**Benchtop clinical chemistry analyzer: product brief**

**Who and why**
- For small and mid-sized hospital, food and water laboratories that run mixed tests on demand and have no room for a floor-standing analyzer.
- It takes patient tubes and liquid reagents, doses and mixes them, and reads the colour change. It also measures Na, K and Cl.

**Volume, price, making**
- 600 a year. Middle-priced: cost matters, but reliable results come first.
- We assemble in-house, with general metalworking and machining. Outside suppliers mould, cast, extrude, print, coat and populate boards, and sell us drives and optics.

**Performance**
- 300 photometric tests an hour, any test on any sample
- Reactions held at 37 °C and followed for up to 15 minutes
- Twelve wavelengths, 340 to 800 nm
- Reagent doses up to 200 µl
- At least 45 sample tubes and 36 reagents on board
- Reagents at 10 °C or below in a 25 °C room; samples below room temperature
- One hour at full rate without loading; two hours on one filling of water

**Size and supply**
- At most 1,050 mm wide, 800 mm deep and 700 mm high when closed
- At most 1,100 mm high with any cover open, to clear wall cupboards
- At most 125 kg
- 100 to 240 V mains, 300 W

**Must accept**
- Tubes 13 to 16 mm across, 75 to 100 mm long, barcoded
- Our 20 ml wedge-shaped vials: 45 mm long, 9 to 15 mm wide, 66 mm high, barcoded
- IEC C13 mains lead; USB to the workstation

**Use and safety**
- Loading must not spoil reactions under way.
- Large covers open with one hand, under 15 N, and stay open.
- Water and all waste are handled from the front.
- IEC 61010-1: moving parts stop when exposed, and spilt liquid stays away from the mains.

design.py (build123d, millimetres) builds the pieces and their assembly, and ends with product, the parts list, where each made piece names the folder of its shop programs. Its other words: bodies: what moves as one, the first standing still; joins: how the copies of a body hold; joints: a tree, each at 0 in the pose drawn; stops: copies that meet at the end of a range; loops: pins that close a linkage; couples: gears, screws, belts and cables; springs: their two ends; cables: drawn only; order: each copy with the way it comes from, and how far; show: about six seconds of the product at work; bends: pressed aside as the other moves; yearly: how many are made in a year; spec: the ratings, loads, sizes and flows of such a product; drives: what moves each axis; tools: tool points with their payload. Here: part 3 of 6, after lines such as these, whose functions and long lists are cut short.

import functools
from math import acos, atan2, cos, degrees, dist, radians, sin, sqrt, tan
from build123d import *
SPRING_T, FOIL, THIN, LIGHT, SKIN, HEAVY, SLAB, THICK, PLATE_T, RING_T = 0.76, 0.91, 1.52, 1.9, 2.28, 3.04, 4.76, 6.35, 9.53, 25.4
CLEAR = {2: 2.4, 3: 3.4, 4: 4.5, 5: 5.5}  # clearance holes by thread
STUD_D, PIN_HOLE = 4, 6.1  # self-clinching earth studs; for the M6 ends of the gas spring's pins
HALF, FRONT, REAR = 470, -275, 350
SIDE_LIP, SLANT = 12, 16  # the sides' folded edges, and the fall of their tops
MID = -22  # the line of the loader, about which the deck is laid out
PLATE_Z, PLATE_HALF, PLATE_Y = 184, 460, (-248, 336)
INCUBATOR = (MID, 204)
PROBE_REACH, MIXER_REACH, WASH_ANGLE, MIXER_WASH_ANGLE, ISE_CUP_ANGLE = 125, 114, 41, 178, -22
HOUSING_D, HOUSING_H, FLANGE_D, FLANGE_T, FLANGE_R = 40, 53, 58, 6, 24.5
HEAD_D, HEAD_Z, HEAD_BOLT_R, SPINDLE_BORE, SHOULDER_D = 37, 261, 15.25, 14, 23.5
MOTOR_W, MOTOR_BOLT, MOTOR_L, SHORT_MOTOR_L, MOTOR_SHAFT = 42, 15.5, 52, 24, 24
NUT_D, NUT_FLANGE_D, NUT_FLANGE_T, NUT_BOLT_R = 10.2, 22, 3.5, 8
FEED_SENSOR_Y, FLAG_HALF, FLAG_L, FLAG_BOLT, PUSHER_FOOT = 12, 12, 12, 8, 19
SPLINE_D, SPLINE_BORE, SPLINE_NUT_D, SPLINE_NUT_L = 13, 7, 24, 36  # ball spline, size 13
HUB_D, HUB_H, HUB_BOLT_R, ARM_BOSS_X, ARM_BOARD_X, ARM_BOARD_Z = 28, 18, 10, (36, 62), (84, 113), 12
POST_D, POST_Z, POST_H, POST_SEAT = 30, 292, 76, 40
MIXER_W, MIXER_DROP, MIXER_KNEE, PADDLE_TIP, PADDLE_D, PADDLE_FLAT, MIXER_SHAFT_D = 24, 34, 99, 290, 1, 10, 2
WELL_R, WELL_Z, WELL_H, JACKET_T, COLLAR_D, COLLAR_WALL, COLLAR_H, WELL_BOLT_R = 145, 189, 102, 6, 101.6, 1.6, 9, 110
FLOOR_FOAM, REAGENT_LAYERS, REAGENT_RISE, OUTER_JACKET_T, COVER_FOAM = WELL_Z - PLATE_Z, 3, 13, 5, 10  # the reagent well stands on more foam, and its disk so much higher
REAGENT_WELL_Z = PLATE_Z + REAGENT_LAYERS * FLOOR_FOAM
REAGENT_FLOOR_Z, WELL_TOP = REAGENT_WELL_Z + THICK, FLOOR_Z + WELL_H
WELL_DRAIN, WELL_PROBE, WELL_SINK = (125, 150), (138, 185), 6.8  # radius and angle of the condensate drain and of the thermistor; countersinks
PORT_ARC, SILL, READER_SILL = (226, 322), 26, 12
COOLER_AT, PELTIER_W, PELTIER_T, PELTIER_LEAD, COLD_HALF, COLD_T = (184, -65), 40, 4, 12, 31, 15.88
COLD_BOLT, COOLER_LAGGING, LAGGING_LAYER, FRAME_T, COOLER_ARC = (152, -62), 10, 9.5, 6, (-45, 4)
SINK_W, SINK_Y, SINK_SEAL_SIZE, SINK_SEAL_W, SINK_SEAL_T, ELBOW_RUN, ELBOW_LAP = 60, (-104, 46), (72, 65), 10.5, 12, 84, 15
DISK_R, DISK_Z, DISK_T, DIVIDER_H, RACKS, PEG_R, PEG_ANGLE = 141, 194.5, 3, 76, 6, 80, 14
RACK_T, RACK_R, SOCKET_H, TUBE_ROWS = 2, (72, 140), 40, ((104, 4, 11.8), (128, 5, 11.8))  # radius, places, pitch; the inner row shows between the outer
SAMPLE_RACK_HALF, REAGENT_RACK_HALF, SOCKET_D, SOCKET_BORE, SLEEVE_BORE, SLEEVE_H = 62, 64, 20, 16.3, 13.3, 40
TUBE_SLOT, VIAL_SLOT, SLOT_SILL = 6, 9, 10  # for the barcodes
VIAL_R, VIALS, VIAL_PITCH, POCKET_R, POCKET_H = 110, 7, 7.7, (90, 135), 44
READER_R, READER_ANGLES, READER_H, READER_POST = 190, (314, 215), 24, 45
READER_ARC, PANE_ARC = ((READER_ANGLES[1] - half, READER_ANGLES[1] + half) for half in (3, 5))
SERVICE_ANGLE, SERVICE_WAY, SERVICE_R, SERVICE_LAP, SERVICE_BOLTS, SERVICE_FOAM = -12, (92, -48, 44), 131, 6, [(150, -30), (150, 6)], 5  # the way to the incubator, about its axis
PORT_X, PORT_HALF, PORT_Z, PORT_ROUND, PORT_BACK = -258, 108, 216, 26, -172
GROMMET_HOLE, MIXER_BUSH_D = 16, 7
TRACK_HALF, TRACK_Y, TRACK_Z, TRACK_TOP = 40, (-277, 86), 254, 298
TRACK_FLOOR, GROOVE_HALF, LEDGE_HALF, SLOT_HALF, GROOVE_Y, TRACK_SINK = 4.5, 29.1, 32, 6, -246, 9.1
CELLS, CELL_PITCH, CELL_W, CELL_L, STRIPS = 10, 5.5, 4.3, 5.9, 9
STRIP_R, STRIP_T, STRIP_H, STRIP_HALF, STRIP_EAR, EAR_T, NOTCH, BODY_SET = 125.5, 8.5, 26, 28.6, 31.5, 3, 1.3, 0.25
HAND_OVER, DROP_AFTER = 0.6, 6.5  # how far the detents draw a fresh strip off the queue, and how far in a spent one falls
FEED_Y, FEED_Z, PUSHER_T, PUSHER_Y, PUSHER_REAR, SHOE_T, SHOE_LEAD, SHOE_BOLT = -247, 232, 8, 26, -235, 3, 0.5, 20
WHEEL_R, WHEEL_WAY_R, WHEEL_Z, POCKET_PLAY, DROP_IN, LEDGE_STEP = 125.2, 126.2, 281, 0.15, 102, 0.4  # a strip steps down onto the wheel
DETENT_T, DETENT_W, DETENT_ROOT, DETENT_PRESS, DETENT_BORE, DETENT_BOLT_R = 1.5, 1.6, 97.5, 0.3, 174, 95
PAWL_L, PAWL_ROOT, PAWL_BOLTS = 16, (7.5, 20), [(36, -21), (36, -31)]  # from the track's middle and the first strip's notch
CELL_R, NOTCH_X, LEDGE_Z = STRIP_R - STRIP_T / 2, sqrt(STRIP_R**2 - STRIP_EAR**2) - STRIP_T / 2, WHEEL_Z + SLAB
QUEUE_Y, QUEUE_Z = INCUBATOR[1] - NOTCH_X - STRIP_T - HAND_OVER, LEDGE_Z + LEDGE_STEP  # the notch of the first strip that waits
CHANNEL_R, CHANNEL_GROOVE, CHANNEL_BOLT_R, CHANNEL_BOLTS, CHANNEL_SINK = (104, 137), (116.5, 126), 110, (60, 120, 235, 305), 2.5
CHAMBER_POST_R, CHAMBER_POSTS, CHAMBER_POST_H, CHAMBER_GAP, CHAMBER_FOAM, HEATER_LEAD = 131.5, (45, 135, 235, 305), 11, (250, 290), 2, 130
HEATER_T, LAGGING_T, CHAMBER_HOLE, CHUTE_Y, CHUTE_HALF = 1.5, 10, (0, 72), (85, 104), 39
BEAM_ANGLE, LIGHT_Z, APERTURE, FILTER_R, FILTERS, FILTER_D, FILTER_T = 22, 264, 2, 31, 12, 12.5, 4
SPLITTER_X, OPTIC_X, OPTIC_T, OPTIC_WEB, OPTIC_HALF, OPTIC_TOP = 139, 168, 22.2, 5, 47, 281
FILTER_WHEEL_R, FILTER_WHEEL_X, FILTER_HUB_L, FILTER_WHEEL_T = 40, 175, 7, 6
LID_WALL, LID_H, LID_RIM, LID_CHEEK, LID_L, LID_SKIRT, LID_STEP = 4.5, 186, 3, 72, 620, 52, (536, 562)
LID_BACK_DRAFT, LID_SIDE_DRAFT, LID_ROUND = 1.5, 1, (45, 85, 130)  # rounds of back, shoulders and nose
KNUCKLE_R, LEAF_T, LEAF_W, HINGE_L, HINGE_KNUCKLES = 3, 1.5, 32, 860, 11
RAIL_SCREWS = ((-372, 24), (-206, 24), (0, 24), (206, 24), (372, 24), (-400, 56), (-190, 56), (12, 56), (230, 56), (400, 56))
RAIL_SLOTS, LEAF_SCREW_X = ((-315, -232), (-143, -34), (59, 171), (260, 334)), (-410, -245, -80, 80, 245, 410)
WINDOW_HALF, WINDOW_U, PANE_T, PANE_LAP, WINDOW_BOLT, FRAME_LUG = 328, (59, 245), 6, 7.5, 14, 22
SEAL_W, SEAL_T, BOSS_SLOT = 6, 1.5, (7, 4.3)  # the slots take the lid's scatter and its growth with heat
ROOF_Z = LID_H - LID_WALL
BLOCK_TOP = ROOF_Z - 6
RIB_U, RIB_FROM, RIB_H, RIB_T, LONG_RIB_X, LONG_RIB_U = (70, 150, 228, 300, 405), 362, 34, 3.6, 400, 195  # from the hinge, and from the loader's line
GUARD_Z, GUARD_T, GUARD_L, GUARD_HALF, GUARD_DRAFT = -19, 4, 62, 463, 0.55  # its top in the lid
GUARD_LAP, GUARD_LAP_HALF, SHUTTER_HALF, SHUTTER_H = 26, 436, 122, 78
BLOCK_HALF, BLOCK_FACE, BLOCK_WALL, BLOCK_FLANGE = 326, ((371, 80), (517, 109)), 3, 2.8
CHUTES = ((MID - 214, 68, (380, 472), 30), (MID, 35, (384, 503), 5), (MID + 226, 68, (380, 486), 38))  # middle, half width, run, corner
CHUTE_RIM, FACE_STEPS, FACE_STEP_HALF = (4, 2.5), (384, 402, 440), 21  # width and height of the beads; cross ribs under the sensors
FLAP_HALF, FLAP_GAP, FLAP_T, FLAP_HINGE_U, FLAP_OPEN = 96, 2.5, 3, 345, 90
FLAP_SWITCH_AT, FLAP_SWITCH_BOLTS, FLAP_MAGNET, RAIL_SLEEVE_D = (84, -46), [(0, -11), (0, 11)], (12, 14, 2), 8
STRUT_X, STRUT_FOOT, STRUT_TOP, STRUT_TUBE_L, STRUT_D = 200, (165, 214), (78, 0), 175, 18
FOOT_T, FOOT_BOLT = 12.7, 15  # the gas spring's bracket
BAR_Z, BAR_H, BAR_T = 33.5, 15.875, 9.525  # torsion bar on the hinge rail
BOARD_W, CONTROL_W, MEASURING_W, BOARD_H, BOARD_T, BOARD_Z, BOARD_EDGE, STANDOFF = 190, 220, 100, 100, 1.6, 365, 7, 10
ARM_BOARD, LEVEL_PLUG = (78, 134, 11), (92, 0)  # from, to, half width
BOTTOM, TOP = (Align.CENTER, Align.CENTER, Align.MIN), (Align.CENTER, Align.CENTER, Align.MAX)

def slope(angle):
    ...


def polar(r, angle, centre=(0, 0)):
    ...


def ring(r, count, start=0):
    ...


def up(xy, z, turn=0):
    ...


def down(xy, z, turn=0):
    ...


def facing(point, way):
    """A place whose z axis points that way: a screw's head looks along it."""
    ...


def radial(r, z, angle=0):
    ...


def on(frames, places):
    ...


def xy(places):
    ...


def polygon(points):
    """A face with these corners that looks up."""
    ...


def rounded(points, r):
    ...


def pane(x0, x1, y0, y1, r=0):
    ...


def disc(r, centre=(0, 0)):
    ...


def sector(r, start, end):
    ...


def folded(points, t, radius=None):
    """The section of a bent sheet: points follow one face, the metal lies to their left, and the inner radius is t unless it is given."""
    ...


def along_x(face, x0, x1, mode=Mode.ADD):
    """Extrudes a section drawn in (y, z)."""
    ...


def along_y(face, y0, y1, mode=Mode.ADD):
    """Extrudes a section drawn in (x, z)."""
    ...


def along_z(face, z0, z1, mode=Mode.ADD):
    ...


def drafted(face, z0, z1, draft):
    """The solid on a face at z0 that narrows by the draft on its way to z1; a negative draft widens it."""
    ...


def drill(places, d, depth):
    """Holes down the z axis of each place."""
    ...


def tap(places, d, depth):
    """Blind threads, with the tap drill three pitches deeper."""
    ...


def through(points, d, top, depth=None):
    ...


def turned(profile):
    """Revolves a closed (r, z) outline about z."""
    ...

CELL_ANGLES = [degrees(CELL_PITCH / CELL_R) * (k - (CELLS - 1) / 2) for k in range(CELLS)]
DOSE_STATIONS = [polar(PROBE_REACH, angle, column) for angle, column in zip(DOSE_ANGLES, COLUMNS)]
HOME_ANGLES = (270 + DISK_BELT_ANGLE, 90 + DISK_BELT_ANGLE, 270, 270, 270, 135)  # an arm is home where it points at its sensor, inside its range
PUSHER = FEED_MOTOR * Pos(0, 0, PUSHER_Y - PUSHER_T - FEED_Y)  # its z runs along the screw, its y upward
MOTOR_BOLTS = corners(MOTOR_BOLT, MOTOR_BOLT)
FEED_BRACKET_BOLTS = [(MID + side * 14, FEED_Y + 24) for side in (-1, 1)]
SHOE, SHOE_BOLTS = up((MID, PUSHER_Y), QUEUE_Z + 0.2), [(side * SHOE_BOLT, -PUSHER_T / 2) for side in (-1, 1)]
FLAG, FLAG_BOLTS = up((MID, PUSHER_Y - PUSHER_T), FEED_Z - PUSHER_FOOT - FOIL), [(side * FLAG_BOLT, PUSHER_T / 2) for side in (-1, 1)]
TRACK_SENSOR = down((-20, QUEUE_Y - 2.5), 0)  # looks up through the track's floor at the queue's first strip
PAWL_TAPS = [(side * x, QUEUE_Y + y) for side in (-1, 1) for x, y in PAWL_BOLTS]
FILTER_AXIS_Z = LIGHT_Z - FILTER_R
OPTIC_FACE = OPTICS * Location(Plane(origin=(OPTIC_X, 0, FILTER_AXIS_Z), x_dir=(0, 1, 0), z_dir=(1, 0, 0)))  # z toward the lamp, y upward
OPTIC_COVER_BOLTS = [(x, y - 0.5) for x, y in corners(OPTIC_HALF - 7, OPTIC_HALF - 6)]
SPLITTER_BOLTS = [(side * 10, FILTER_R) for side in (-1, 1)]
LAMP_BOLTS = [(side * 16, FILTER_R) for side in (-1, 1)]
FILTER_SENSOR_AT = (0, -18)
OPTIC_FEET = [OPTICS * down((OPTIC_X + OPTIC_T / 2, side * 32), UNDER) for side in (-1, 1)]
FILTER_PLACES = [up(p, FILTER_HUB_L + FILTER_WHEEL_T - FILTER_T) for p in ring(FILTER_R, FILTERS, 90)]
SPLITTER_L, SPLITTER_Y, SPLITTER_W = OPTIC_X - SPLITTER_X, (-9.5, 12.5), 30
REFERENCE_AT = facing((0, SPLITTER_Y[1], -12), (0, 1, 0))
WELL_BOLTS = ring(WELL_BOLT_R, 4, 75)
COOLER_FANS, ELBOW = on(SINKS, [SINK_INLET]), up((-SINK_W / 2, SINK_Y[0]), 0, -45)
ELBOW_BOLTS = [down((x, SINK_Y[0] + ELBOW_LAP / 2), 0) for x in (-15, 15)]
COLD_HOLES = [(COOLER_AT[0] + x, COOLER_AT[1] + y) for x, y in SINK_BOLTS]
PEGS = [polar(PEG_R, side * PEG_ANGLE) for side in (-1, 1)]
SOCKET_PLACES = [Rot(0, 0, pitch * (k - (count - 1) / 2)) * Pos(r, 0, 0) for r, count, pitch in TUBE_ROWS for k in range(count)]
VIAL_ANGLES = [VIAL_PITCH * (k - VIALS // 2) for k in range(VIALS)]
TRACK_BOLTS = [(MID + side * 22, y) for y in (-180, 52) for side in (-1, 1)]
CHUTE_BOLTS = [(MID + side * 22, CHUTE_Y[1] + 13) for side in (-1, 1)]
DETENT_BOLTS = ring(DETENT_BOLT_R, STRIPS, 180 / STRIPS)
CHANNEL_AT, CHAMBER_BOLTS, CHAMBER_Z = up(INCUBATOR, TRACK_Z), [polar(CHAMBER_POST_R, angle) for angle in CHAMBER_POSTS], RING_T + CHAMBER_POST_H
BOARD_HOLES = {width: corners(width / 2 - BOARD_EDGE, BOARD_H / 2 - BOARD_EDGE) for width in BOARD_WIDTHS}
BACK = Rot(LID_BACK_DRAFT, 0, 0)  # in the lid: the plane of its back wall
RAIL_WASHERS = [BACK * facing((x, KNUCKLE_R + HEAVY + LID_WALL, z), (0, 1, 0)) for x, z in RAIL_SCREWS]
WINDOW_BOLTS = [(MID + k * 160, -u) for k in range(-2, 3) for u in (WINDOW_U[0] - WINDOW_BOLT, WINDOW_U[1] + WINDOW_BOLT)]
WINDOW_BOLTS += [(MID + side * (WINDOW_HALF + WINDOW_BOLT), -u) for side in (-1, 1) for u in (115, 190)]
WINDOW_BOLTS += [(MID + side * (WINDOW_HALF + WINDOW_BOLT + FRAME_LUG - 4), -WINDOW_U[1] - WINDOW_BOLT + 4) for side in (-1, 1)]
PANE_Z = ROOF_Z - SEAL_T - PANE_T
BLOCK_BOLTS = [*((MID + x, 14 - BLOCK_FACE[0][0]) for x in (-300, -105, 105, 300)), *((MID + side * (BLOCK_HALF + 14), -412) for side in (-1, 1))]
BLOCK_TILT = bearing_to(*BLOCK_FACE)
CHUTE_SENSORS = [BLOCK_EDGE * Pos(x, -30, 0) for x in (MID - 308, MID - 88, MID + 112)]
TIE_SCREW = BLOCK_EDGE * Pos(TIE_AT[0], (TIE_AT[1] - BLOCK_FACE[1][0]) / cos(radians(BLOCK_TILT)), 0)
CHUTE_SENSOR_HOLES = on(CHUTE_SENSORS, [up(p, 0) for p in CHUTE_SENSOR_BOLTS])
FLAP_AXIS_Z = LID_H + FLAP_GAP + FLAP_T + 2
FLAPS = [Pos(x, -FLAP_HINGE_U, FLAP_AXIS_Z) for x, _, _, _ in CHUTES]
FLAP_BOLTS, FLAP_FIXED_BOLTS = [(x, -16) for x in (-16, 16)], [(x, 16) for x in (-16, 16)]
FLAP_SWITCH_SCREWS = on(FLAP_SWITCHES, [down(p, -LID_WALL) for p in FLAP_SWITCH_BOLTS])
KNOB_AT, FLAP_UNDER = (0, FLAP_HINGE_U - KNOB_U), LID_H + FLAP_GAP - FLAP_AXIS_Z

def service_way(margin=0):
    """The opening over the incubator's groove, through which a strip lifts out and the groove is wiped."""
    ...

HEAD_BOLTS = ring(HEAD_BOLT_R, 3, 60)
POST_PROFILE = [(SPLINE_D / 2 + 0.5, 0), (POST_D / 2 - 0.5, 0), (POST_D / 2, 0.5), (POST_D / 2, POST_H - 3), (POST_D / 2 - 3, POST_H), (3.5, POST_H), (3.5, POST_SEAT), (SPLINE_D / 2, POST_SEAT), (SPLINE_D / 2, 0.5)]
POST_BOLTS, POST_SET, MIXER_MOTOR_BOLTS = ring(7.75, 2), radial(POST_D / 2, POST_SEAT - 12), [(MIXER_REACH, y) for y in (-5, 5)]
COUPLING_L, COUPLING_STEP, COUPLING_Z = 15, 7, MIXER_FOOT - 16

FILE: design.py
COUPLING_PROFILE = [(PADDLE_D / 2 + 0.025, 0), (2, 0), (2.5, 0.5), (2.5, COUPLING_L), (MIXER_SHAFT_D / 2, COUPLING_L), (MIXER_SHAFT_D / 2, COUPLING_STEP), (PADDLE_D / 2 + 0.025, COUPLING_STEP)]
PADDLE_L, INSERT_D = COUPLING_Z + COUPLING_STEP - PADDLE_TIP, 5


def make_mixer_post():
    with BuildPart() as post:
        turned(POST_PROFILE)
        tap([up(p, POST_H) for p in POST_BOLTS], 3, 8)
        drill([POST_SET], INSERT_D, 10)  # for the set screw's brass insert
    return post.part


def make_mixer_beam():
    """Reaches over the loader and steps down to the paddle's motor."""
    with BuildPart() as beam:
        along_y(folded([(-13, 0), (MIXER_KNEE, 0), (MIXER_KNEE, -MIXER_DROP), (MIXER_REACH + 10, -MIXER_DROP)], HEAVY), -MIXER_W / 2, MIXER_W / 2)
        through([(0, 0)], MIXER_BUSH_D, HEAVY)
        through(POST_BOLTS, CLEAR[3], HEAVY)
        through([(MIXER_REACH, 0)], 4.3, HEAVY - MIXER_DROP, HEAVY)
        through(MIXER_MOTOR_BOLTS, CLEAR[2], HEAVY - MIXER_DROP, HEAVY)
    return beam.part


def make_paddle_coupling():
    with BuildPart() as coupling:
        turned(COUPLING_PROFILE)
    return coupling.part


def make_paddle():
    """A wire with its end hammered flat."""
    thick, wide, blend = 0.4 * PADDLE_D, 1.96 * PADDLE_D, 1.2 * PADDLE_D
    with BuildPart() as paddle:
        Box(thick, wide, PADDLE_FLAT + blend / 3, align=BOTTOM)
        along_z(disc(PADDLE_D / 2), PADDLE_FLAT + blend / 3, PADDLE_L)
    return paddle.part


# ---------------------------------------------------------------- wells, disks and racks


FLOOR_R = WELL_R + THIN + JACKET_T + 0.5


def cold_plan(margin=0):
    """The floor's tongue, and the cold block on it, with a margin."""
    x, y = COOLER_AT
    with BuildSketch() as plan:
        add(pane(FLOOR_R / 2, x + PELTIER_W / 2 + 1 + margin, y - COLD_HALF - margin, y + COLD_HALF + margin, 2 + margin))
        Circle(FLOOR_R, mode=Mode.SUBTRACT)
    return plan.face()


def well_floor(t, holes, sunk):
    """Cold plate with a condensate drain; the thermistor sits far from the cooler, where the floor is as warm as the well's air."""
    with BuildPart() as floor:
        with BuildSketch():
            Circle(FLOOR_R)
            add(cold_plan())
            Circle(COLLAR_D / 2 - COLLAR_WALL, mode=Mode.SUBTRACT)
        extrude(amount=t)
        through([*WELL_BOLTS, *holes], CLEAR[3], t)
        through([polar(*WELL_DRAIN)], 5, t)
        through([polar(*WELL_PROBE)], 4, t)
        if sunk:
            with Locations(*((*p, t) for p in WELL_BOLTS)):
                CounterSinkHole(CLEAR[3] / 2, WELL_SINK / 2, depth=t + 1, counter_sink_angle=90)
    return floor.part


def make_well_floor(sunk=True):
    """The sample well's; its tongue lies under the cold block."""
    return well_floor(HEAVY, [*COLD_HOLES, COLD_BOLT], sunk)


def make_reagent_floor(sunk=True):
    """The Peltier module lies on its tongue. The well leaks 0.7 W/K, so 13 W hold its air at about 6 C in a room at 25."""
    return well_floor(THICK, COLD_HOLES, sunk)


def make_floor_lagging():
    """Closed-cell foam that fills the gap under a well, so that the floor doesn't sweat; the leads of home sensor and thermistor lie in its slits."""
    with BuildPart() as foam:
        with BuildSketch():
            Circle(FLOOR_R)
            add(cold_plan(COOLER_LAGGING))
            Circle(COLLAR_D / 2, mode=Mode.SUBTRACT)
            add(pane(0, 2 * FLOOR_R, -3, 3).moved(Rot(0, 0, HOME_ANGLES[1])), mode=Mode.SUBTRACT)
            add(pane(WELL_PROBE[0] - 5, 2 * FLOOR_R, -4.5, 4.5).moved(Rot(0, 0, WELL_PROBE[1])), mode=Mode.SUBTRACT)
        extrude(amount=FLOOR_FOAM)
        through([*WELL_BOLTS, *COLD_HOLES, COLD_BOLT, polar(*WELL_DRAIN)], 10, FLOOR_FOAM)
    return foam.part


COLD_TAP = down(COLD_BOLT, 0)


def make_cold_block():
    """Leads the heat from the sample well's rim to the Peltier module, and lifts the sink to the vents."""
    with BuildPart() as block:
        along_z(cold_plan(), 0, COLD_T)
        through(COLD_HOLES, CLEAR[4], COLD_T)
        tap([COLD_TAP], 3, 7)
    return block.part


def cold_collar(t):
    with BuildPart() as foam:
        along_z(cold_plan(COOLER_LAGGING), 0, t)
        along_z(cold_plan(), 0, t, Mode.SUBTRACT)
    return foam.part


def make_cooler_lagging():
    """Two of these lie round the cold block."""
    return cold_collar(LAGGING_LAYER)


def make_tongue_lagging():
    """Lies round the reagent floor's tongue."""
    return cold_collar(FRAME_T)


def make_peltier_frame():
    """Foam that seals a Peltier module in, and leaves the screws' whole force to it; the leads leave by the gap."""
    half = PELTIER_W / 2 + 0.2
    with BuildPart() as frame:
        with BuildSketch():
            add(cold_plan(COOLER_LAGGING))
            with Locations(COOLER_AT):
                add([pane(-half, half, -half, half), pane(-3, 3, -half - 8, half + 8), pane(PELTIER_LEAD - 3, PELTIER_LEAD + 3, -SINK_W, 0)], mode=Mode.SUBTRACT)
        extrude(amount=FRAME_T)
    return frame.part


def make_sink_seal():
    """Foam behind the grille; the reagent cooler's sink presses a quarter of the way into it, so that its hot air leaves the case."""
    with BuildPart() as seal:
        for inset, mode in ((0, Mode.ADD), (SINK_SEAL_W, Mode.SUBTRACT)):
            x, y = (size / 2 - inset for size in SINK_SEAL_SIZE)
            along_z(pane(-x, x, -y, y, 3), 0, SINK_SEAL_T, mode)
    return seal.part


def make_sink_elbow():
    """Straddles the end of the sample cooler's sink, and turns its hot air out through the side's vents."""
    leg, high, lap = 3, SINK_W + 0.2, ELBOW_LAP * cos(radians(45))
    cheek = polygon([(0, leg), (ELBOW_RUN, leg), (ELBOW_RUN / 2 - lap, leg + ELBOW_RUN / 2 + lap), (-lap, leg + lap)])
    with BuildPart() as elbow:
        along_x(folded([(leg, 0), (-1.5, 0), (-1.5, high), (leg, high)], FOIL), 0, ELBOW_RUN)
        for z in (-FOIL, high):
            along_z(cheek, z, z + FOIL)
        through(xy(on([ELBOW.inverse()], ELBOW_BOLTS)), CLEAR[3], 0, FOIL)
    return elbow.part


def make_well_collar():
    """Keeps condensate from the bearings."""
    with BuildPart() as collar:
        Cylinder(COLLAR_D / 2, COLLAR_H, align=BOTTOM)
        through([(0, 0)], COLLAR_D - 2 * COLLAR_WALL, COLLAR_H)
    return collar.part


def rolled_wall(r, t, arc, sill, high=WELL_H, windows=()):
    """A rolled strip, cut down to the sill over an arc; a window has its arc and its two heights."""
    with BuildPart() as wall:
        Cylinder(r + t, high, align=BOTTOM)
        through([(0, 0)], 2 * r, high)
        for span, z0, z1 in ((arc, sill, high), *windows):
            along_z(sector(2 * r, *span), z0, z1, Mode.SUBTRACT)
    return wall.part


def make_sample_wall():
    return rolled_wall(WELL_R, THIN, PORT_ARC, SILL)


REAGENT_WALL_R, REAGENT_WALL_H = WELL_R + THIN - HEAVY, WELL_TOP - REAGENT_FLOOR_Z
PANE_GAP, OUTER_JACKET_H = (PANE_ARC[1], PANE_ARC[0] + 360), WELL_TOP - REAGENT_WELL_Z
OUTER_WINDOWS = ((PANE_ARC, PLATE_Z + READER_POST - REAGENT_WELL_Z - 8, PLATE_Z + READER_POST + READER_H - REAGENT_WELL_Z + 8),)


def make_reagent_wall():
    """Thick and of pure aluminium, so that it is as cold as the floor."""
    return rolled_wall(REAGENT_WALL_R, HEAVY, READER_ARC, READER_SILL, REAGENT_WALL_H)


def make_sample_jacket():
    return rolled_wall(WELL_R + THIN, JACKET_T, PORT_ARC, 0)


def make_reagent_jacket():
    return rolled_wall(WELL_R + THIN, JACKET_T, PANE_ARC, 0, REAGENT_WALL_H)


def make_outer_jacket():
    """A second layer round the reagent well and its floor's rim, open at the cooler."""
    return rolled_wall(FLOOR_R, OUTER_JACKET_T, COOLER_ARC, 0, OUTER_JACKET_H, OUTER_WINDOWS)


def make_reader_pane():
    """Shuts the slit that the barcodes are read through; it is thick enough not to mist."""
    return rolled_wall(WELL_R + THIN, JACKET_T, PANE_GAP, 0, REAGENT_WALL_H)


RISER_PROFILE = [
    (0, -4), (SPLINE_NUT_D / 2 - 0.55, -4), (SPLINE_NUT_D / 2 - 0.05, -3.5), (SPLINE_NUT_D / 2 - 0.05, 0), (20, 0), (20, REAGENT_RISE),
    (SPLINE_NUT_D / 2 + 0.5, REAGENT_RISE), (SPLINE_NUT_D / 2, REAGENT_RISE - 0.5), (SPLINE_NUT_D / 2, REAGENT_RISE - 4), (0, REAGENT_RISE - 4),
]  # fmt: skip


def make_disk_riser():
    """Lifts the reagent disk over its well's floor, and keeps the spindle's heat from it."""
    with BuildPart() as riser:
        turned(RISER_PROFILE)
        through(HEAD_BOLTS, CLEAR[3], REAGENT_RISE)
    return riser.part


DISK_CROWN = HEAD_Z - DISK_Z


def disk_body(wall):
    """The disk's hat, or with a wall the room under it."""
    low, top = DISK_T - wall, DISK_CROWN + DISK_T - wall
    with BuildPart() as body:
        turned([(0, -30), (DISK_R + 60, -30), (DISK_R + 60, low), (60 - wall, low), (25 - wall * 0.6, top), (0, top)])
    return body.part


def make_disk():
    """Carries six racks between dividers, on two pegs each."""
    with BuildPart() as disk:
        add(disk_body(0))
        Cylinder(DISK_R, 200, mode=Mode.INTERSECT)
        for k in range(RACKS):
            turn = up((0, 0), 0, 360 * k / RACKS)
            add(drafted(pane(66, DISK_R - 1, -1.5, 1.5), DISK_T - 1, DIVIDER_H, 0.55).moved(turn * Rot(0, 0, 180 / RACKS)))
            for peg in PEGS:
                add(drafted(disc(2, peg), DISK_T - 1, DISK_T + 5, 3).moved(turn))
        add(disk_body(DISK_T), mode=Mode.SUBTRACT)
        add(drafted(disc(SPLINE_NUT_D / 2 - 0.1), DISK_CROWN + 1, DISK_CROWN - 3, 0.5))  # pilot in the spindle
        add(drafted(disc(SPLINE_NUT_D / 2 - 2.2), DISK_CROWN, DISK_CROWN - 4, -2), mode=Mode.SUBTRACT)
        through(HEAD_BOLTS, CLEAR[3], DISK_CROWN + DISK_T, DISK_T)
    return disk.part


def bay(r0, r1, half_angle, margin):
    """A piece of a ring about +x, less a margin along its two sides."""
    with BuildSketch() as plan:
        Circle(r1)
        Circle(r0, mode=Mode.SUBTRACT)
        add(sector(2 * r1, -half_angle, half_angle).moved(Pos(margin / sin(radians(half_angle)), 0)), mode=Mode.INTERSECT)
    return plan.face()


def rack_floor(half):
    """Its corners are cut back to pass the loading chute."""
    along_z((bay(*RACK_R, 180 / RACKS, 2) & pane(0, 2 * RACK_R[1], -half, half)).faces()[0], 0, RACK_T)
    add(drafted(pane(RACK_R[0] + 4, RACK_R[0] + 6.8, -12, 12), 1, DIVIDER_H, 0.55))  # grip
    through(PEGS, 4.3, RACK_T)


def reading_slot(r, width, z0, z1):
    return drafted(pane(r - 3, r + 3.5, -width / 2, width / 2), z0, z1, -0.55)


def make_sample_rack():
    """Nine slotted sockets for tubes up to 16 x 100, whose round ends reach through to the disk."""
    with BuildPart() as rack:
        rack_floor(SAMPLE_RACK_HALF)
        with Locations(*SOCKET_PLACES):
            add(drafted(disc(SOCKET_D / 2), 1, SOCKET_H, 0.55))
            add(drafted(disc(SOCKET_BORE / 2), RACK_T, SOCKET_H + 1, -0.55), mode=Mode.SUBTRACT)
            add(drafted(disc(5.8), -1, RACK_T + 1, -1), mode=Mode.SUBTRACT)
            add(reading_slot(SOCKET_BORE / 2, TUBE_SLOT, SLOT_SILL, SOCKET_H + 1), mode=Mode.SUBTRACT)
    return rack.part


def sleeve_room():
    return drafted(disc(SLEEVE_BORE / 2), 0, SLEEVE_H, -0.55) + reading_slot(SLEEVE_BORE / 2, TUBE_SLOT, 0, SLEEVE_H)


def make_tube_sleeve():
    """Centres a 13 mm tube in a socket; one rack is fitted with them."""
    with BuildPart() as adapter:
        add(drafted(disc(SOCKET_BORE / 2 - 0.1), 0, SLEEVE_H, -0.55))
        add(sleeve_room(), mode=Mode.SUBTRACT)
    return adapter.part

def wedge(margin):
    """The plan of a vial's pocket, less a margin."""
    r0, r1 = POCKET_R[0] + margin, POCKET_R[1] - margin
    half = lambda r: r * slope(VIAL_PITCH / 2) - 1.3 - margin
    return rounded([(r0, -half(r0)), (r1, -half(r1)), (r1, half(r1)), (r0, half(r0))], 1.5)


def make_reagent_rack():
    """Seven slotted pockets for 20 ml vials."""
    with BuildPart() as rack:
        rack_floor(REAGENT_RACK_HALF)
        add(drafted(bay(POCKET_R[0] - 2.4, POCKET_R[1] + 2.6, VIALS * VIAL_PITCH / 2, -1.2), 1, POCKET_H, 0.55))
        for angle in VIAL_ANGLES:
            add(drafted(wedge(0), RACK_T, POCKET_H + 1, -0.55).moved(Rot(0, 0, angle)), mode=Mode.SUBTRACT)
            add(reading_slot(POCKET_R[1], VIAL_SLOT, SLOT_SILL, POCKET_H + 1).moved(Rot(0, 0, angle)), mode=Mode.SUBTRACT)
    return rack.part


# ---------------------------------------------------------------- loader


TRACK_PLAN = (pane(-TRACK_HALF, TRACK_HALF, *TRACK_Y) - disc(WHEEL_WAY_R, (0, INCUBATOR[1]))).faces()[0]
TRACK_CUTS = (  # ledges, trough and slot
    pane(-LEDGE_HALF, LEDGE_HALF, TRACK_Y[0] - 20, TRACK_Y[1] + 20),
    pane(-GROOVE_HALF, GROOVE_HALF, GROOVE_Y - 7, TRACK_Y[1] + 20, 7),
    pane(-SLOT_HALF, SLOT_HALF, GROOVE_Y - 3, TRACK_Y[1] + 20, 5),
)
PAWL_SEATS = pane(-TRACK_HALF - 20, TRACK_HALF + 20, QUEUE_Y - PAWL_L - PAWL_ROOT[1] - 1, TRACK_Y[1] + 20)


def make_track():
    """Black trough in which 36 strips hang by their ears."""
    high = TRACK_TOP - TRACK_Z
    with BuildPart() as track:
        along_z(TRACK_PLAN, 0, high)
        for face, floor in zip((PAWL_SEATS, *TRACK_CUTS), (QUEUE_Z - TRACK_Z, QUEUE_Z - TRACK_Z, TRACK_FLOOR, 0)):
            along_z(face, floor, high, Mode.SUBTRACT)
        drill([TRACK_SENSOR], 4, TRACK_FLOOR)
        tap([up(p, QUEUE_Z - TRACK_Z) for p in PAWL_TAPS], 3, 8)
        with Locations(*((x - MID, y, TRACK_FLOOR) for x, y in TRACK_BOLTS)):
            CounterSinkHole(CLEAR[4] / 2, TRACK_SINK / 2, depth=TRACK_FLOOR + 1, counter_sink_angle=90)
    return track.part


PAWL_TIP = STRIP_EAR - NOTCH - DETENT_PRESS


def make_queue_pawl():
    """Two of these drop into the notches of the first strip that waits, and hold the queue off the wheel with 10 N, which the feed overcomes."""
    reach, (wide, long) = LEDGE_HALF - PAWL_TIP, PAWL_ROOT
    with BuildPart() as pawl:
        with BuildSketch():
            add(pane(LEDGE_HALF, LEDGE_HALF + wide, -PAWL_L - long, -PAWL_L))
            add(pane(LEDGE_HALF, LEDGE_HALF + DETENT_W, -PAWL_L, reach))
            add(polygon([(PAWL_TIP, 0), (LEDGE_HALF, -reach), (LEDGE_HALF, reach)]))
        extrude(amount=EAR_T)
        through(PAWL_BOLTS, CLEAR[3], EAR_T)
    return pawl.part


SHOE_TAPS = on([PUSHER.inverse() * SHOE], [up(p, 0) for p in SHOE_BOLTS])
FLAG_TAPS = on([PUSHER.inverse() * FLAG], [down(p, FOIL) for p in FLAG_BOLTS])


def make_pusher():
    """Its blade runs in the track, its neck in the slot, and its foot takes the nut."""
    under, floor, top = TRACK_Z - FEED_Z - 0.25, TRACK_Z + TRACK_FLOOR - FEED_Z + 0.2, SHOE.position.Z - FEED_Z
    half = [(FLAG_HALF, -PUSHER_FOOT), (FLAG_HALF, under), (SLOT_HALF - 0.25, under), (SLOT_HALF - 0.25, floor), (GROOVE_HALF - 1, floor), (GROOVE_HALF - 1, top)]
    with BuildPart() as pusher:
        along_z(polygon([*half, *((-x, y) for x, y in half[::-1])]), 0, PUSHER_T)
        through([(0, 0)], NUT_D + 0.3, PUSHER_T)
        through(ring(NUT_BOLT_R, 2), 3, PUSHER_T)
        tap(SHOE_TAPS + FLAG_TAPS, 3, 8)
    return pusher.part


def make_feed_flag():
    """Covers the feed's home sensor from its edge to the end of the stroke."""
    with BuildPart() as flag:
        along_z(pane(-FLAG_HALF, FLAG_HALF, 0, FLAG_L, 1), 0, FOIL)
        through(FLAG_BOLTS, CLEAR[3], FOIL)
    return flag.part


def make_pusher_shoe():
    """Bears on the last strip's flange, as a further strip would."""
    with BuildPart() as shoe:
        along_z(pane(0.4 - PAWL_TIP, PAWL_TIP - 0.4, -PUSHER_T, STRIP_T, 1), 0, SHOE_T)
        along_z(disc(STRIP_R, (0, SHOE_LEAD + STRIP_R)), 0, SHOE_T, Mode.SUBTRACT)
        through(SHOE_BOLTS, CLEAR[3], SHOE_T)
    return shoe.part


def make_feed_bracket():
    """Carries the feed motor."""
    axis = FEED_Z - PLATE_Z
    with BuildPart() as bracket:
        along_x(folded([(0, axis + MOTOR_W / 2), (0, 0), (32, 0)], HEAVY), -MOTOR_W / 2, MOTOR_W / 2)
        drill([facing((0, 0, axis), (0, -1, 0))], 22.3, HEAVY)
        drill([facing((x, 0, axis + z), (0, -1, 0)) for x, z in MOTOR_BOLTS], CLEAR[3], HEAVY)
        through([(x - MID, y - FEED_Y) for x, y in FEED_BRACKET_BOLTS], CLEAR[4], HEAVY)
        through([(0, FEED_SENSOR_Y)], 9, HEAVY)
    return bracket.part


def make_waste_chute():
    """Leads a spent strip through the main plate to the bin."""
    front, back = CHUTE_Y
    with BuildPart() as chute:
        along_z(folded([(CHUTE_HALF, front), (CHUTE_HALF, back), (-CHUTE_HALF, back), (-CHUTE_HALF, front)], THIN), 6, TRACK_Z - PLATE_Z)
        along_x(folded([(back - THIN, 20), (back - THIN, 0), (back + 20, 0)], THIN), 6 - CHUTE_HALF, CHUTE_HALF - 6)
        through([(x - MID, y) for x, y in CHUTE_BOLTS], CLEAR[4], THIN)
    return chute.part


def strip_cells():
    cell = drafted(pane(CELL_R - CELL_L / 2, CELL_R + CELL_L / 2, -CELL_W / 2, CELL_W / 2), EAR_T, 1.2 - STRIP_H, 0.55)
    return [cell.moved(Rot(0, 0, angle)) for angle in CELL_ANGLES]


def crescent(outer, inner, half):
    return ((outer - inner) & pane(0, 2 * STRIP_R, -half, half)).faces()[0]


def vee(tip, side):
    """The right angle of a notch or a detent's nose, whose tip lies so far from the strip's middle."""
    deep = STRIP_EAR + 0.5 - tip
    return polygon([(NOTCH_X, side * tip), (NOTCH_X + deep, side * (tip + deep)), (NOTCH_X - deep, side * (tip + deep))])


def make_cuvette_strip():
    """Ten cells on an arc about the incubator's axis; z = 0 is the underside of its ears.

    Both edges of its flange have the same radius, so the strips nest, and the one that waits lies wholly outside the wheel's sweep.
    """
    flange = crescent(disc(STRIP_R), disc(STRIP_R, (-STRIP_T, 0)), STRIP_EAR)
    body = crescent(disc(STRIP_R - BODY_SET), disc(STRIP_R - STRIP_T + BODY_SET), STRIP_HALF)
    with BuildPart() as strip:
        along_z(flange.fillet_2d(0.5, flange.vertices().filter_by(lambda v: abs(v.Y) > STRIP_HALF)), 0, EAR_T)
        for side in (-1, 1):
            along_z(vee(STRIP_EAR - NOTCH, side), 0, EAR_T, Mode.SUBTRACT)
        add(drafted(body, 0, -STRIP_H, 0.55))
        add(strip_cells(), mode=Mode.SUBTRACT)
    return strip.part


def make_incubator_wheel():
    """A strip hangs between two fingers, which end inside its outer face; pushed inward by the next one, it falls through the wider window."""
    half, flare = STRIP_HALF + POCKET_PLAY, STRIP_R - 6
    window = (disc(STRIP_R, (-DROP_AFTER, 0)) & pane(DROP_IN, 2 * STRIP_R, -STRIP_EAR - 0.8, STRIP_EAR + 0.8, 1.5)).faces()[0]
    with BuildPart() as wheel:
        with BuildSketch():
            Circle(WHEEL_R)
            Circle(8.1, mode=Mode.SUBTRACT)
            with PolarLocations(0, STRIPS):
                add(window, mode=Mode.SUBTRACT)
                add(polygon([(DROP_IN + 2, -half), (flare, -half), (flare + 10, -half - 3), (flare + 10, half + 3), (flare, half), (DROP_IN + 2, half)]), mode=Mode.SUBTRACT)
            with PolarLocations(66, STRIPS):
                Circle(18, mode=Mode.SUBTRACT)
        extrude(amount=SLAB)
        through(HEAD_BOLTS, CLEAR[3], SLAB)
        through(DETENT_BOLTS, 3, SLAB)
    return wheel.part


def make_detent_ring():
    """Two springy arms a pocket; their noses drop into the ears' notches, draw the strip home and hold it there."""
    inner, reach = STRIP_EAR + 0.5, NOTCH + DETENT_PRESS + 0.5
    with BuildPart() as detents:
        with BuildSketch():
            RegularPolygon(DETENT_ROOT, STRIPS, major_radius=False, rotation=180 / STRIPS)
            Circle(DETENT_BORE / 2, mode=Mode.SUBTRACT)
            with PolarLocations(0, STRIPS):
                for side in (-1, 1):
                    add(pane(DETENT_ROOT - 1, NOTCH_X + reach, *sorted((side * inner, side * (inner + DETENT_W)))))
                    add(vee(inner - reach, side))
        extrude(amount=DETENT_T)
        through(DETENT_BOLTS, CLEAR[3], DETENT_T)
    return detents.part


WHEEL_HUB_H = WHEEL_Z - HEAD_Z
WHEEL_HUB_PROFILE = [(0, -4), (SPLINE_NUT_D / 2 - 0.55, -4), (SPLINE_NUT_D / 2 - 0.05, -3.5), (SPLINE_NUT_D / 2 - 0.05, 0), (20, 0), (20, WHEEL_HUB_H), (8, WHEEL_HUB_H), (8, WHEEL_HUB_H + 3.5), (7.5, WHEEL_HUB_H + 4), (0, WHEEL_HUB_H + 4)]


def make_wheel_hub():
    """Keeps the incubator's heat from the bearings."""
    with BuildPart() as hub:
        turned(WHEEL_HUB_PROFILE)
        through(HEAD_BOLTS, CLEAR[3], WHEEL_HUB_H)
    return hub.part


def open_ring(r0, r1, gap=TRACK_HALF + 1):
    """A ring about the incubator's axis, open where the track comes in."""
    with BuildSketch() as plan:
        Circle(r1)
        Circle(r0, mode=Mode.SUBTRACT)
        add(pane(-gap, gap, -r1 - 1, 0), mode=Mode.SUBTRACT)
    return plan.face()


DETECTOR_AT = Rot(0, 0, BEAM_ANGLE) * facing((CHANNEL_R[0] - 0.2, 0, LIGHT_Z - TRACK_Z), (-1, 0, 0))
APERTURE_AT = radial(CHANNEL_R[1] + 1, LIGHT_Z - TRACK_Z, BEAM_ANGLE)
PROBE_AT, POCKET_SENSOR = (Rot(0, 0, angle) * facing((CHANNEL_R[0] - 0.1, 0, 16), (-1, 0, 0)) for angle in (170, 320))
CHANNEL_HOLES = [polar(CHANNEL_BOLT_R, angle) for angle in CHANNEL_BOLTS]


def make_heating_channel():
    """The warm groove that the cells travel in, under a millimetre from either wall; the beam crosses it."""
    with BuildPart() as channel:
        along_z(open_ring(*CHANNEL_R), 0, RING_T)
        along_z(open_ring(*CHANNEL_GROOVE, 1), TRACK_FLOOR, RING_T, Mode.SUBTRACT)
        through(CHANNEL_HOLES, CLEAR[4], RING_T)
        through(CHANNEL_HOLES, 8, RING_T, CHANNEL_SINK)
        tap([up(p, RING_T) for p in CHAMBER_BOLTS], 3, 6)
        drill([DETECTOR_AT * Pos(0, 0, 1)], 8, 15)
        drill([APERTURE_AT], APERTURE, 13)
        drill([POCKET_SENSOR], 4, 14)
        tap([PROBE_AT], 4, 7)
    return channel.part


def make_channel_lagging():
    """Foam floor of the incubator, under the heater; the sensors' leads leave by one hole."""
    with BuildPart() as foam:
        along_z(disc(CHANNEL_R[1]), 0, LAGGING_T)
        along_z(pane(-TRACK_HALF - 1, TRACK_HALF + 1, -2 * CHANNEL_R[1], CHUTE_Y[1] + 2 - INCUBATOR[1]), 0, LAGGING_T, Mode.SUBTRACT)
        through([(0, 0)], HOUSING_D + 4, LAGGING_T)
        through(CHANNEL_HOLES, 12, LAGGING_T)
        through([CHAMBER_HOLE], 18, LAGGING_T)
    return foam.part


JACKET_Z = -HEATER_T - LAGGING_T
JACKET_WINDOWS = (  # for the splitter block and the heater's lead
    ((BEAM_ANGLE - 6.5, BEAM_ANGLE + 6.5), LIGHT_Z + SPLITTER_Y[0] - TRACK_Z - JACKET_Z, LIGHT_Z + SPLITTER_Y[1] - TRACK_Z - JACKET_Z),
    ((HEATER_LEAD - 1.5, HEATER_LEAD + 1.5), -JACKET_Z - 3, -JACKET_Z + 4),
)


def make_channel_jacket():
    """Foam wall of the incubator, from its floor to its cover."""
    return rolled_wall(CHANNEL_R[1], JACKET_T, CHAMBER_GAP, 0, CHAMBER_Z - JACKET_Z, JACKET_WINDOWS)


def chamber_roof(t, screw_hole):
    """Open only where the strips come in, where the needles dose, and under the service hatch."""
    with BuildPart() as roof:
        along_z(disc(CHANNEL_R[1] + JACKET_T), 0, t)
        along_z(pane(-TRACK_HALF - 7, TRACK_HALF + 7, -2 * CHANNEL_R[1], -CHANNEL_R[0] - 4, 3), 0, t, Mode.SUBTRACT)
        through([(x - INCUBATOR[0], y - INCUBATOR[1]) for x, y in DOSE_STATIONS], 8, t)
        along_z(service_way().moved(Rot(0, 0, SERVICE_ANGLE)), 0, t, Mode.SUBTRACT)
        through(CHAMBER_BOLTS, screw_hole, t)
    return roof.part


def make_incubator_cover():
    """Warmed through its brass spacers, so that the cells stand in still, warm air."""
    return chamber_roof(THIN, CLEAR[3])


def make_cover_lagging():
    return chamber_roof(CHAMBER_FOAM, 8)


OPTIC_OUTLINE = (-OPTIC_HALF, OPTIC_HALF, PLATE_Z - FILTER_AXIS_Z, OPTIC_TOP - FILTER_AXIS_Z)
OPTIC_FOOT_TAPS = [OPTIC_FACE.inverse() * foot * Pos(0, 0, -PLATE_T) for foot in OPTIC_FEET]
KEY_WAY = radial(OPTIC_HALF, FILTER_WHEEL_X - OPTIC_X + FILTER_HUB_L / 2)  # reaches the wheel's set screw
LENS_D, LENS_T = 10, 3


def make_optical_block():
    """Dark chamber of the filter wheel; z runs from the motor to the lamp."""
    with BuildPart() as block:
        along_z(pane(*OPTIC_OUTLINE), 0, OPTIC_T)
        along_z(disc(FILTER_WHEEL_R + 1.5), OPTIC_WEB, OPTIC_T, Mode.SUBTRACT)
        through([(0, 0)], 22.5, OPTIC_WEB)
        through([(0, FILTER_R)], 7, OPTIC_WEB)
        through([(0, FILTER_R)], LENS_D + 0.1, OPTIC_WEB, LENS_T)
        through(MOTOR_BOLTS + SPLITTER_BOLTS, CLEAR[3], OPTIC_WEB)
        tap([up(p, OPTIC_T) for p in OPTIC_COVER_BOLTS], 3, 8)
        tap(OPTIC_FOOT_TAPS, 4, 9)
        drill([KEY_WAY], 4.5, 8)
    return block.part


def make_lamp_plate():
    """Shuts the filter chamber and carries the flash lamp."""
    with BuildPart() as plate:
        along_z(pane(*OPTIC_OUTLINE, 2), 0, HEAVY)
        through([(0, FILTER_R)], 10, HEAVY)
        through(OPTIC_COVER_BOLTS, CLEAR[3], HEAVY)
        through(LAMP_BOLTS, 3, HEAVY)
        through([FILTER_SENSOR_AT], 8, HEAVY)
    return plate.part


SPLITTER_CUBE, SPLITTER_SEAT = 10, 17


def make_splitter_block():
    """Holds the splitter in the beam, under the reference diode; z = 0 lies on the optical block."""
    with BuildPart() as block:
        along_z(pane(-SPLITTER_W / 2, SPLITTER_W / 2, *SPLITTER_Y), -SPLITTER_L, 0)
        drill([up((0, 0), 0)], 5.5, SPLITTER_L)
        drill([up((0, 0), 0)], SPLITTER_CUBE + 0.1, SPLITTER_SEAT)
        tap([up((x, 0), 0) for x, _ in SPLITTER_BOLTS], 3, 7)
        drill([REFERENCE_AT], 8, 11)
    return block.part


FILTER_SET = radial(7, FILTER_HUB_L / 2)
FILTER_WHEEL_PROFILE = [(2.5, 0), (6.5, 0), (7, 0.5), (7, FILTER_HUB_L), (FILTER_WHEEL_R, FILTER_HUB_L), (FILTER_WHEEL_R, FILTER_HUB_L + FILTER_WHEEL_T), (2.5, FILTER_HUB_L + FILTER_WHEEL_T)]


def make_filter_wheel():
    """Twelve filter seats and a home hole."""
    top = FILTER_HUB_L + FILTER_WHEEL_T
    with BuildPart() as wheel:
        turned(FILTER_WHEEL_PROFILE)
        through(xy(FILTER_PLACES), 10, top)
        through(xy(FILTER_PLACES), FILTER_D + 0.1, top, FILTER_T)
        through([FILTER_SENSOR_AT], 4.5, top)
        drill([FILTER_SET], 3, 6)
    return wheel.part


# ---------------------------------------------------------------- lid


def lid_row(angle, wall):
    """One level of the lid's dome: height, back, half width, nose, and how far the rounds have gone. The angle runs from 0 at the cheeks to 80 at the roof."""
    gone, left = (1 - cos(radians(angle))) / (1 - cos(radians(80))), cos(radians(angle * 9 / 8))
    z = LID_CHEEK + (LID_H - wall - LID_CHEEK) * sin(radians(angle)) / sin(radians(80))
    return (*lid_level(z, wall * left, gone), gone)


def lid_level(z, wall, gone=0):
    back, side, nose = (r * gone for r in LID_ROUND)
    return (
        z,
        (KNUCKLE_R + HEAVY + LID_WALL - wall) / cos(radians(LID_BACK_DRAFT)) - z * slope(LID_BACK_DRAFT) - back,
        HALF - wall - (z + LID_SKIRT) * slope(LID_SIDE_DRAFT) - side,
        wall / cos(radians(SLANT)) - LID_L + (z + LID_SKIRT) * slope(SLANT) + nose,
    )


def lid_section(z, back, half, nose, gone, wall):
    face = pane(-half, half, nose, back)
    face = face.fillet_2d(9 - wall + 12 * gone, face.vertices().group_by(Axis.Y)[-1])
    face = face.fillet_2d(24 - wall + 20 * gone, face.vertices().group_by(Axis.Y)[0])
    return face.outer_wire().moved(Pos(0, 0, z))


@functools.cache
def lid_body(wall):
    """The lid's outside, or with a wall the room in it: drafted cheeks under a dome."""
    cheeks = [lid_section(*lid_level(z, wall), 0, wall) for z in (-LID_SKIRT - 10, LID_CHEEK)]
    dome = [lid_section(*lid_row(angle, wall), wall) for angle in range(0, 81, 10)]
    return Solid.make_loft(cheeks, ruled=True).fuse(Solid.make_loft(dome))


def under_rim(lift=0):
    """What lies below the lid's stepped rim, seen from the side."""
    rim = [(150, LID_RIM + lift), (-LID_STEP[0], LID_RIM + lift), (-LID_STEP[1], lift - LID_SKIRT), (-LID_L - 150, lift - LID_SKIRT)]
    face = polygon([*rim, (-LID_L - 150, -200), (150, -200)])
    return face.fillet_2d(14, [v for v in face.vertices() if -LID_L < v.X < 0])


def chute_plan(chute, margin=0):
    x, half, (near, far), r = chute
    return pane(x - half - margin, x + half + margin, -far - margin, -near + margin, r + margin)


def window_plan(margin=0, r=12):
    return pane(MID - WINDOW_HALF - margin, MID + WINDOW_HALF + margin, -WINDOW_U[1] - margin, -WINDOW_U[0] + margin, r)


def make_lid(drilled=True):
    """One shell with window, three loading openings, ribs and screw bosses."""
    with BuildPart() as lid:
        add(lid_body(0))
        add(lid_body(LID_WALL), mode=Mode.SUBTRACT)
        along_x(under_rim(), -HALF - 10, HALF + 10, Mode.SUBTRACT)
        plans = [pane(*sorted((MID + side * RIB_FROM, side * HALF)), -u - RIB_T / 2, -u + RIB_T / 2) for u in RIB_U for side in (-1, 1)]
        plans += [pane(x - RIB_T / 2, x + RIB_T / 2, -LONG_RIB_U, 0) for x in (MID - LONG_RIB_X, MID + LONG_RIB_X)]
        ribs = [drafted(plan, ROOF_Z + 3, ROOF_Z - RIB_H, 0.6) for plan in plans]
        add([rib & lid_body(LID_WALL / 2) for rib in ribs])
        bosses = [*((p, PANE_Z) for p in WINDOW_BOLTS), *((p, BLOCK_TOP) for p in BLOCK_BOLTS)]
        add([drafted(disc(4, p), z, ROOF_Z + 1, -1) for p, z in bosses])
        drill([down(p, z) for p, z in bosses], 2.8, 8.7)
        add(drafted(window_plan(), ROOF_Z, LID_H + 1, -3), mode=Mode.SUBTRACT)
        add([drafted(chute_plan(chute, -2), LID_H - 45, LID_H + 1, -2) for chute in CHUTES], mode=Mode.SUBTRACT)
        through(xy(on(FLAPS, [up(p, 0) for p in FLAP_FIXED_BOLTS]) + FLAP_SWITCH_SCREWS), CLEAR[3], LID_H, LID_WALL)
        if drilled:
            drill(RAIL_WASHERS, RAIL_SLEEVE_D + 0.1, LID_WALL + 1)
    return lid.part


def make_window():
    with BuildPart() as glass:
        along_z(window_plan(PANE_LAP, 6), 0, PANE_T)
    return glass.part


def boss_slots(points):
    with BuildSketch() as plan:
        with Locations(*points):
            SlotOverall(*BOSS_SLOT)
    return plan.sketch


def make_window_frame():
    """Holds the pane against its seal, with 2.4 mm of room all round between the bosses."""
    rim = WINDOW_BOLT + 6
    with BuildPart() as frame:
        with BuildSketch():
            add(window_plan(rim, 10))
            add(pane(MID - WINDOW_HALF - rim - FRAME_LUG, MID + WINDOW_HALF + rim + FRAME_LUG, -WINDOW_U[1] - rim, -WINDOW_U[1], 8))
            add([window_plan(), *boss_slots(WINDOW_BOLTS).faces()], mode=Mode.SUBTRACT)
        extrude(amount=THIN)
    return frame.part


GUARD = Pos(0, lid_level(GUARD_Z, LID_WALL)[3], GUARD_Z) * Rot(-SLANT - GUARD_DRAFT, 0, 0)  # on the inner face of the lid's nose
GUARD_TOP, GUARD_RISE = Plane(Rot(SLANT + GUARD_DRAFT, 0, 0)), GUARD_L * slope(SLANT + GUARD_DRAFT)


def make_nose_guard():
    """Clear apron, bonded by its lap, that shuts the gap between the lid's nose and the band, above the cooler's grille; its shutter hangs 5 mm before the rack port."""
    front, top = -(GUARD_RISE + 1) * slope(GUARD_DRAFT), GUARD_RISE + 1
    plan = pane(-GUARD_HALF, GUARD_HALF, front, GUARD_L)
    with BuildPart() as guard:
        add(drafted(plan.fillet_2d(20, plan.vertices().group_by(Axis.Y)[0]), top, -GUARD_LAP, GUARD_DRAFT).split(GUARD_TOP.offset(-GUARD_T), Keep.TOP))
        add(drafted(pane(-GUARD_LAP_HALF, GUARD_LAP_HALF, front, front + GUARD_T), top, -GUARD_LAP, GUARD_DRAFT))
        add(drafted(pane(PORT_X - SHUTTER_HALF, PORT_X + SHUTTER_HALF, GUARD_L - GUARD_T, GUARD_L), top, GUARD_RISE - SHUTTER_H, GUARD_DRAFT))
        split(bisect_by=GUARD_TOP, keep=Keep.BOTTOM)
    return guard.part


def block_face(wall):
    """The plane of the chute block's face, which lies nearly level when the lid is shut."""
    return Plane(Pos(0, -BLOCK_FACE[0][0], BLOCK_FACE[0][1]) * Rot(-BLOCK_TILT, 0, 0)).offset(wall)


def block_body(wall):
    """The chute block's outside, or with a wall the room in it."""
    (near, low), (far, _) = BLOCK_FACE
    plan = pane(MID - BLOCK_HALF + wall, MID + BLOCK_HALF - wall, wall - far, -near - wall, 10 - wall)
    return drafted(plan, low - 5, LID_H + 60, -2).split(block_face(wall), Keep.TOP)


def chute_body(chute, wall):
    return drafted(chute_plan(chute, wall), BLOCK_FACE[0][1] - 8, LID_H + 62, 1)


def face_rib(plan, high):
    """A rib or bead that stands so high on the block's face."""
    (_, low), (_, top) = BLOCK_FACE
    return drafted(plan, top + 2, low - 10, 0.6).split(block_face(1), Keep.BOTTOM).split(block_face(-high), Keep.TOP)


def over_block(drop=0):
    """What lies above the chute block's rim, seen from the side."""
    return polygon([(-200, BLOCK_TOP - drop), (-445, BLOCK_TOP - drop), (-520, 141 - drop), (-700, 141 - drop), (-700, 400), (-200, 400)])


def make_chute_block(drilled=True):
    """Hangs under the lid's nose and leads racks and cuvettes down to the deck."""
    near, far = BLOCK_FACE[0][0], BLOCK_FACE[1][0]
    with BuildPart() as block:
        add(block_body(0))
        along_z(pane(MID - BLOCK_HALF - 21, MID + BLOCK_HALF + 21, -421, 21 - near, 6), BLOCK_TOP - BLOCK_FLANGE, BLOCK_TOP)
        add(block_body(BLOCK_WALL).cut(*(chute_body(chute, BLOCK_WALL) for chute in CHUTES)), mode=Mode.SUBTRACT)
        for x in (place.position.X for place in CHUTE_SENSORS[1:]):  # ribs frame the sensors, and stiffen the face behind them
            add([face_rib(pane(x - FACE_STEP_HALF, x + FACE_STEP_HALF, -u - 1.2, -u + 1.2), 5) for u in FACE_STEPS])
            add([face_rib(pane(edge - 1.2, edge + 1.2, 6 - far, -near - 6), CHUTE_RIM[1]) for edge in (x - FACE_STEP_HALF, x + FACE_STEP_HALF)])
        add([face_rib(chute_plan(chute, CHUTE_RIM[0]), CHUTE_RIM[1]) for chute in CHUTES])
        add([chute_body(chute, 0) for chute in CHUTES], mode=Mode.SUBTRACT)
        along_x(over_block(), -HALF, HALF, Mode.SUBTRACT)
        add([drafted(slot, BLOCK_TOP, BLOCK_TOP - BLOCK_FLANGE, -1) for slot in boss_slots(BLOCK_BOLTS).faces()], mode=Mode.SUBTRACT)
        if drilled:
            drill([*CHUTE_SENSOR_HOLES, TIE_SCREW], CLEAR[3], BLOCK_WALL)
            drill(CHUTE_SENSORS[2:], 6, BLOCK_WALL)  # for the cover switches' lead
    return block.part


def flap_line(gap, past=0):
    """The lid's nose seen from the side, a gap further out, about the loading cover's hinge."""
    return [(nose + FLAP_HINGE_U, z - FLAP_AXIS_Z) for z, _, _, nose, _ in (lid_row(angle, -gap) for angle in range(80, 39 - past, -10))]


def make_loading_cover():
    """Shuts one chute from outside."""
    under, over = flap_line(FLAP_GAP), flap_line(FLAP_GAP + FLAP_T)
    with BuildPart() as cover:
        with BuildSketch(Plane.YZ):
            with BuildLine():
                Spline(*under)
                Spline(*over)
                Polyline(under[0], (-7, under[0][1]), (-7, over[0][1]), over[0])
                Line(under[-1], over[-1])
            make_face()
        extrude(amount=FLAP_HALF, both=True)
        for side in (-1, 1):  # pads that rest on the lid
            add(drafted(disc(2.2, (side * (FLAP_HALF - 10), -66)), under[0][1] + 1, under[0][1] - FLAP_GAP, 3))
        through([*FLAP_BOLTS, KNOB_AT], CLEAR[3], over[0][1], FLAP_T)
    return cover.part


def make_hinge_rail():
    """Steel strip that spreads the hinge's and the gas spring's loads along the lid's back."""
    with BuildPart() as rail:
        with BuildSketch(Plane.XZ):
            add(pane(-HINGE_L / 2, HINGE_L / 2, 8, LID_CHEEK - 1, 3))
            for a, b in RAIL_SLOTS:
                with Locations(((a + b) / 2, LID_CHEEK - 9)):
                    SlotOverall(b - a, 7, mode=Mode.SUBTRACT)
            with Locations(*RAIL_SCREWS):
                Circle(CLEAR[5] / 2, mode=Mode.SUBTRACT)
        extrude(amount=-HEAVY)
    return rail.part


def make_torsion_bar():
    """Welded along the rail; spreads the gas spring's moment over the lid's whole width."""
    with BuildPart() as bar:
        Box(HINGE_L, BAR_T, BAR_H)
    return bar.part


def make_spring_lug():
    """Welded to rail and bar; takes the gas spring's upper pin."""
    eye = (BACK.inverse() * Pos(0, -STRUT_TOP[0], STRUT_TOP[1])).position
    with BuildPart() as lug:
        notch = [(KNUCKLE_R - BAR_T, BAR_Z), (KNUCKLE_R - BAR_T, BAR_Z + BAR_H), (KNUCKLE_R, BAR_Z + BAR_H)]
        along_x(polygon([*notch, (KNUCKLE_R, LID_CHEEK - 3), (-14, LID_CHEEK - 3), (eye.Y - 11, eye.Z + 7), (eye.Y - 11, eye.Z - 10), (eye.Y + 9, eye.Z - 10), (-14, BAR_Z)]), -SLAB, 0)
        drill([facing((0, eye.Y, eye.Z), (1, 0, 0))], PIN_HOLE, SLAB)
    return lug.part


FOOT_TAPS = [down((-FOOT_T / 2, side * FOOT_BOLT), 0) for side in (-1, 1)]


def make_spring_bracket():
    """Takes the gas spring's lower pin; it stands on edge, so that its two screws lie nearly in the spring's line."""
    pin, half = STRUT_FOOT[1] - PLATE_Z, FOOT_BOLT + 8
    with BuildPart() as bracket:
        along_x(polygon([(-half, 0), (half, 0), (half, 18), (10, pin + 12), (-10, pin + 12), (-half, 18)]), -FOOT_T, 0)
        drill([facing((0, 0, pin), (1, 0, 0))], 6, FOOT_T)
        tap(FOOT_TAPS, 5, 12)
    return bracket.part


# ---------------------------------------------------------------- boards


def wall_board(width):
    with BuildPart() as board:
        Box(width, BOARD_H, BOARD_T, align=BOTTOM)
        through(BOARD_HOLES[width], 3.2, BOARD_T)
    return board.part


def make_drive_board():
    return wall_board(BOARD_W)


def make_control_board():
    return wall_board(CONTROL_W)


def make_measuring_board():
    return wall_board(MEASURING_W)


def make_level_board():
    """Senses the liquid by the needle's capacitance, and guides the needle holder."""
    with BuildPart() as board:
        along_z(pane(*ARM_BOARD[:2], -ARM_BOARD[2], ARM_BOARD[2]), 0, BOARD_T)
        through([(x, 0) for x in ARM_BOARD_X], 3.2, BOARD_T)
        through([(PROBE_REACH, 0)], 4.2, BOARD_T)
    return board.part


# ---------------------------------------------------------------- bought parts, drawn to their catalogue sizes


NIPPLE_L = 10


def hexagon(across):
    return polygon(ring(across / 2 / cos(radians(30)), 6))


def sleeve(bore, outside, z0, z1):
    with BuildPart() as tube:
        along_z(disc(outside / 2), z0, z1)
        along_z(disc(bore / 2), z0, z1, Mode.SUBTRACT)
    return tube.part
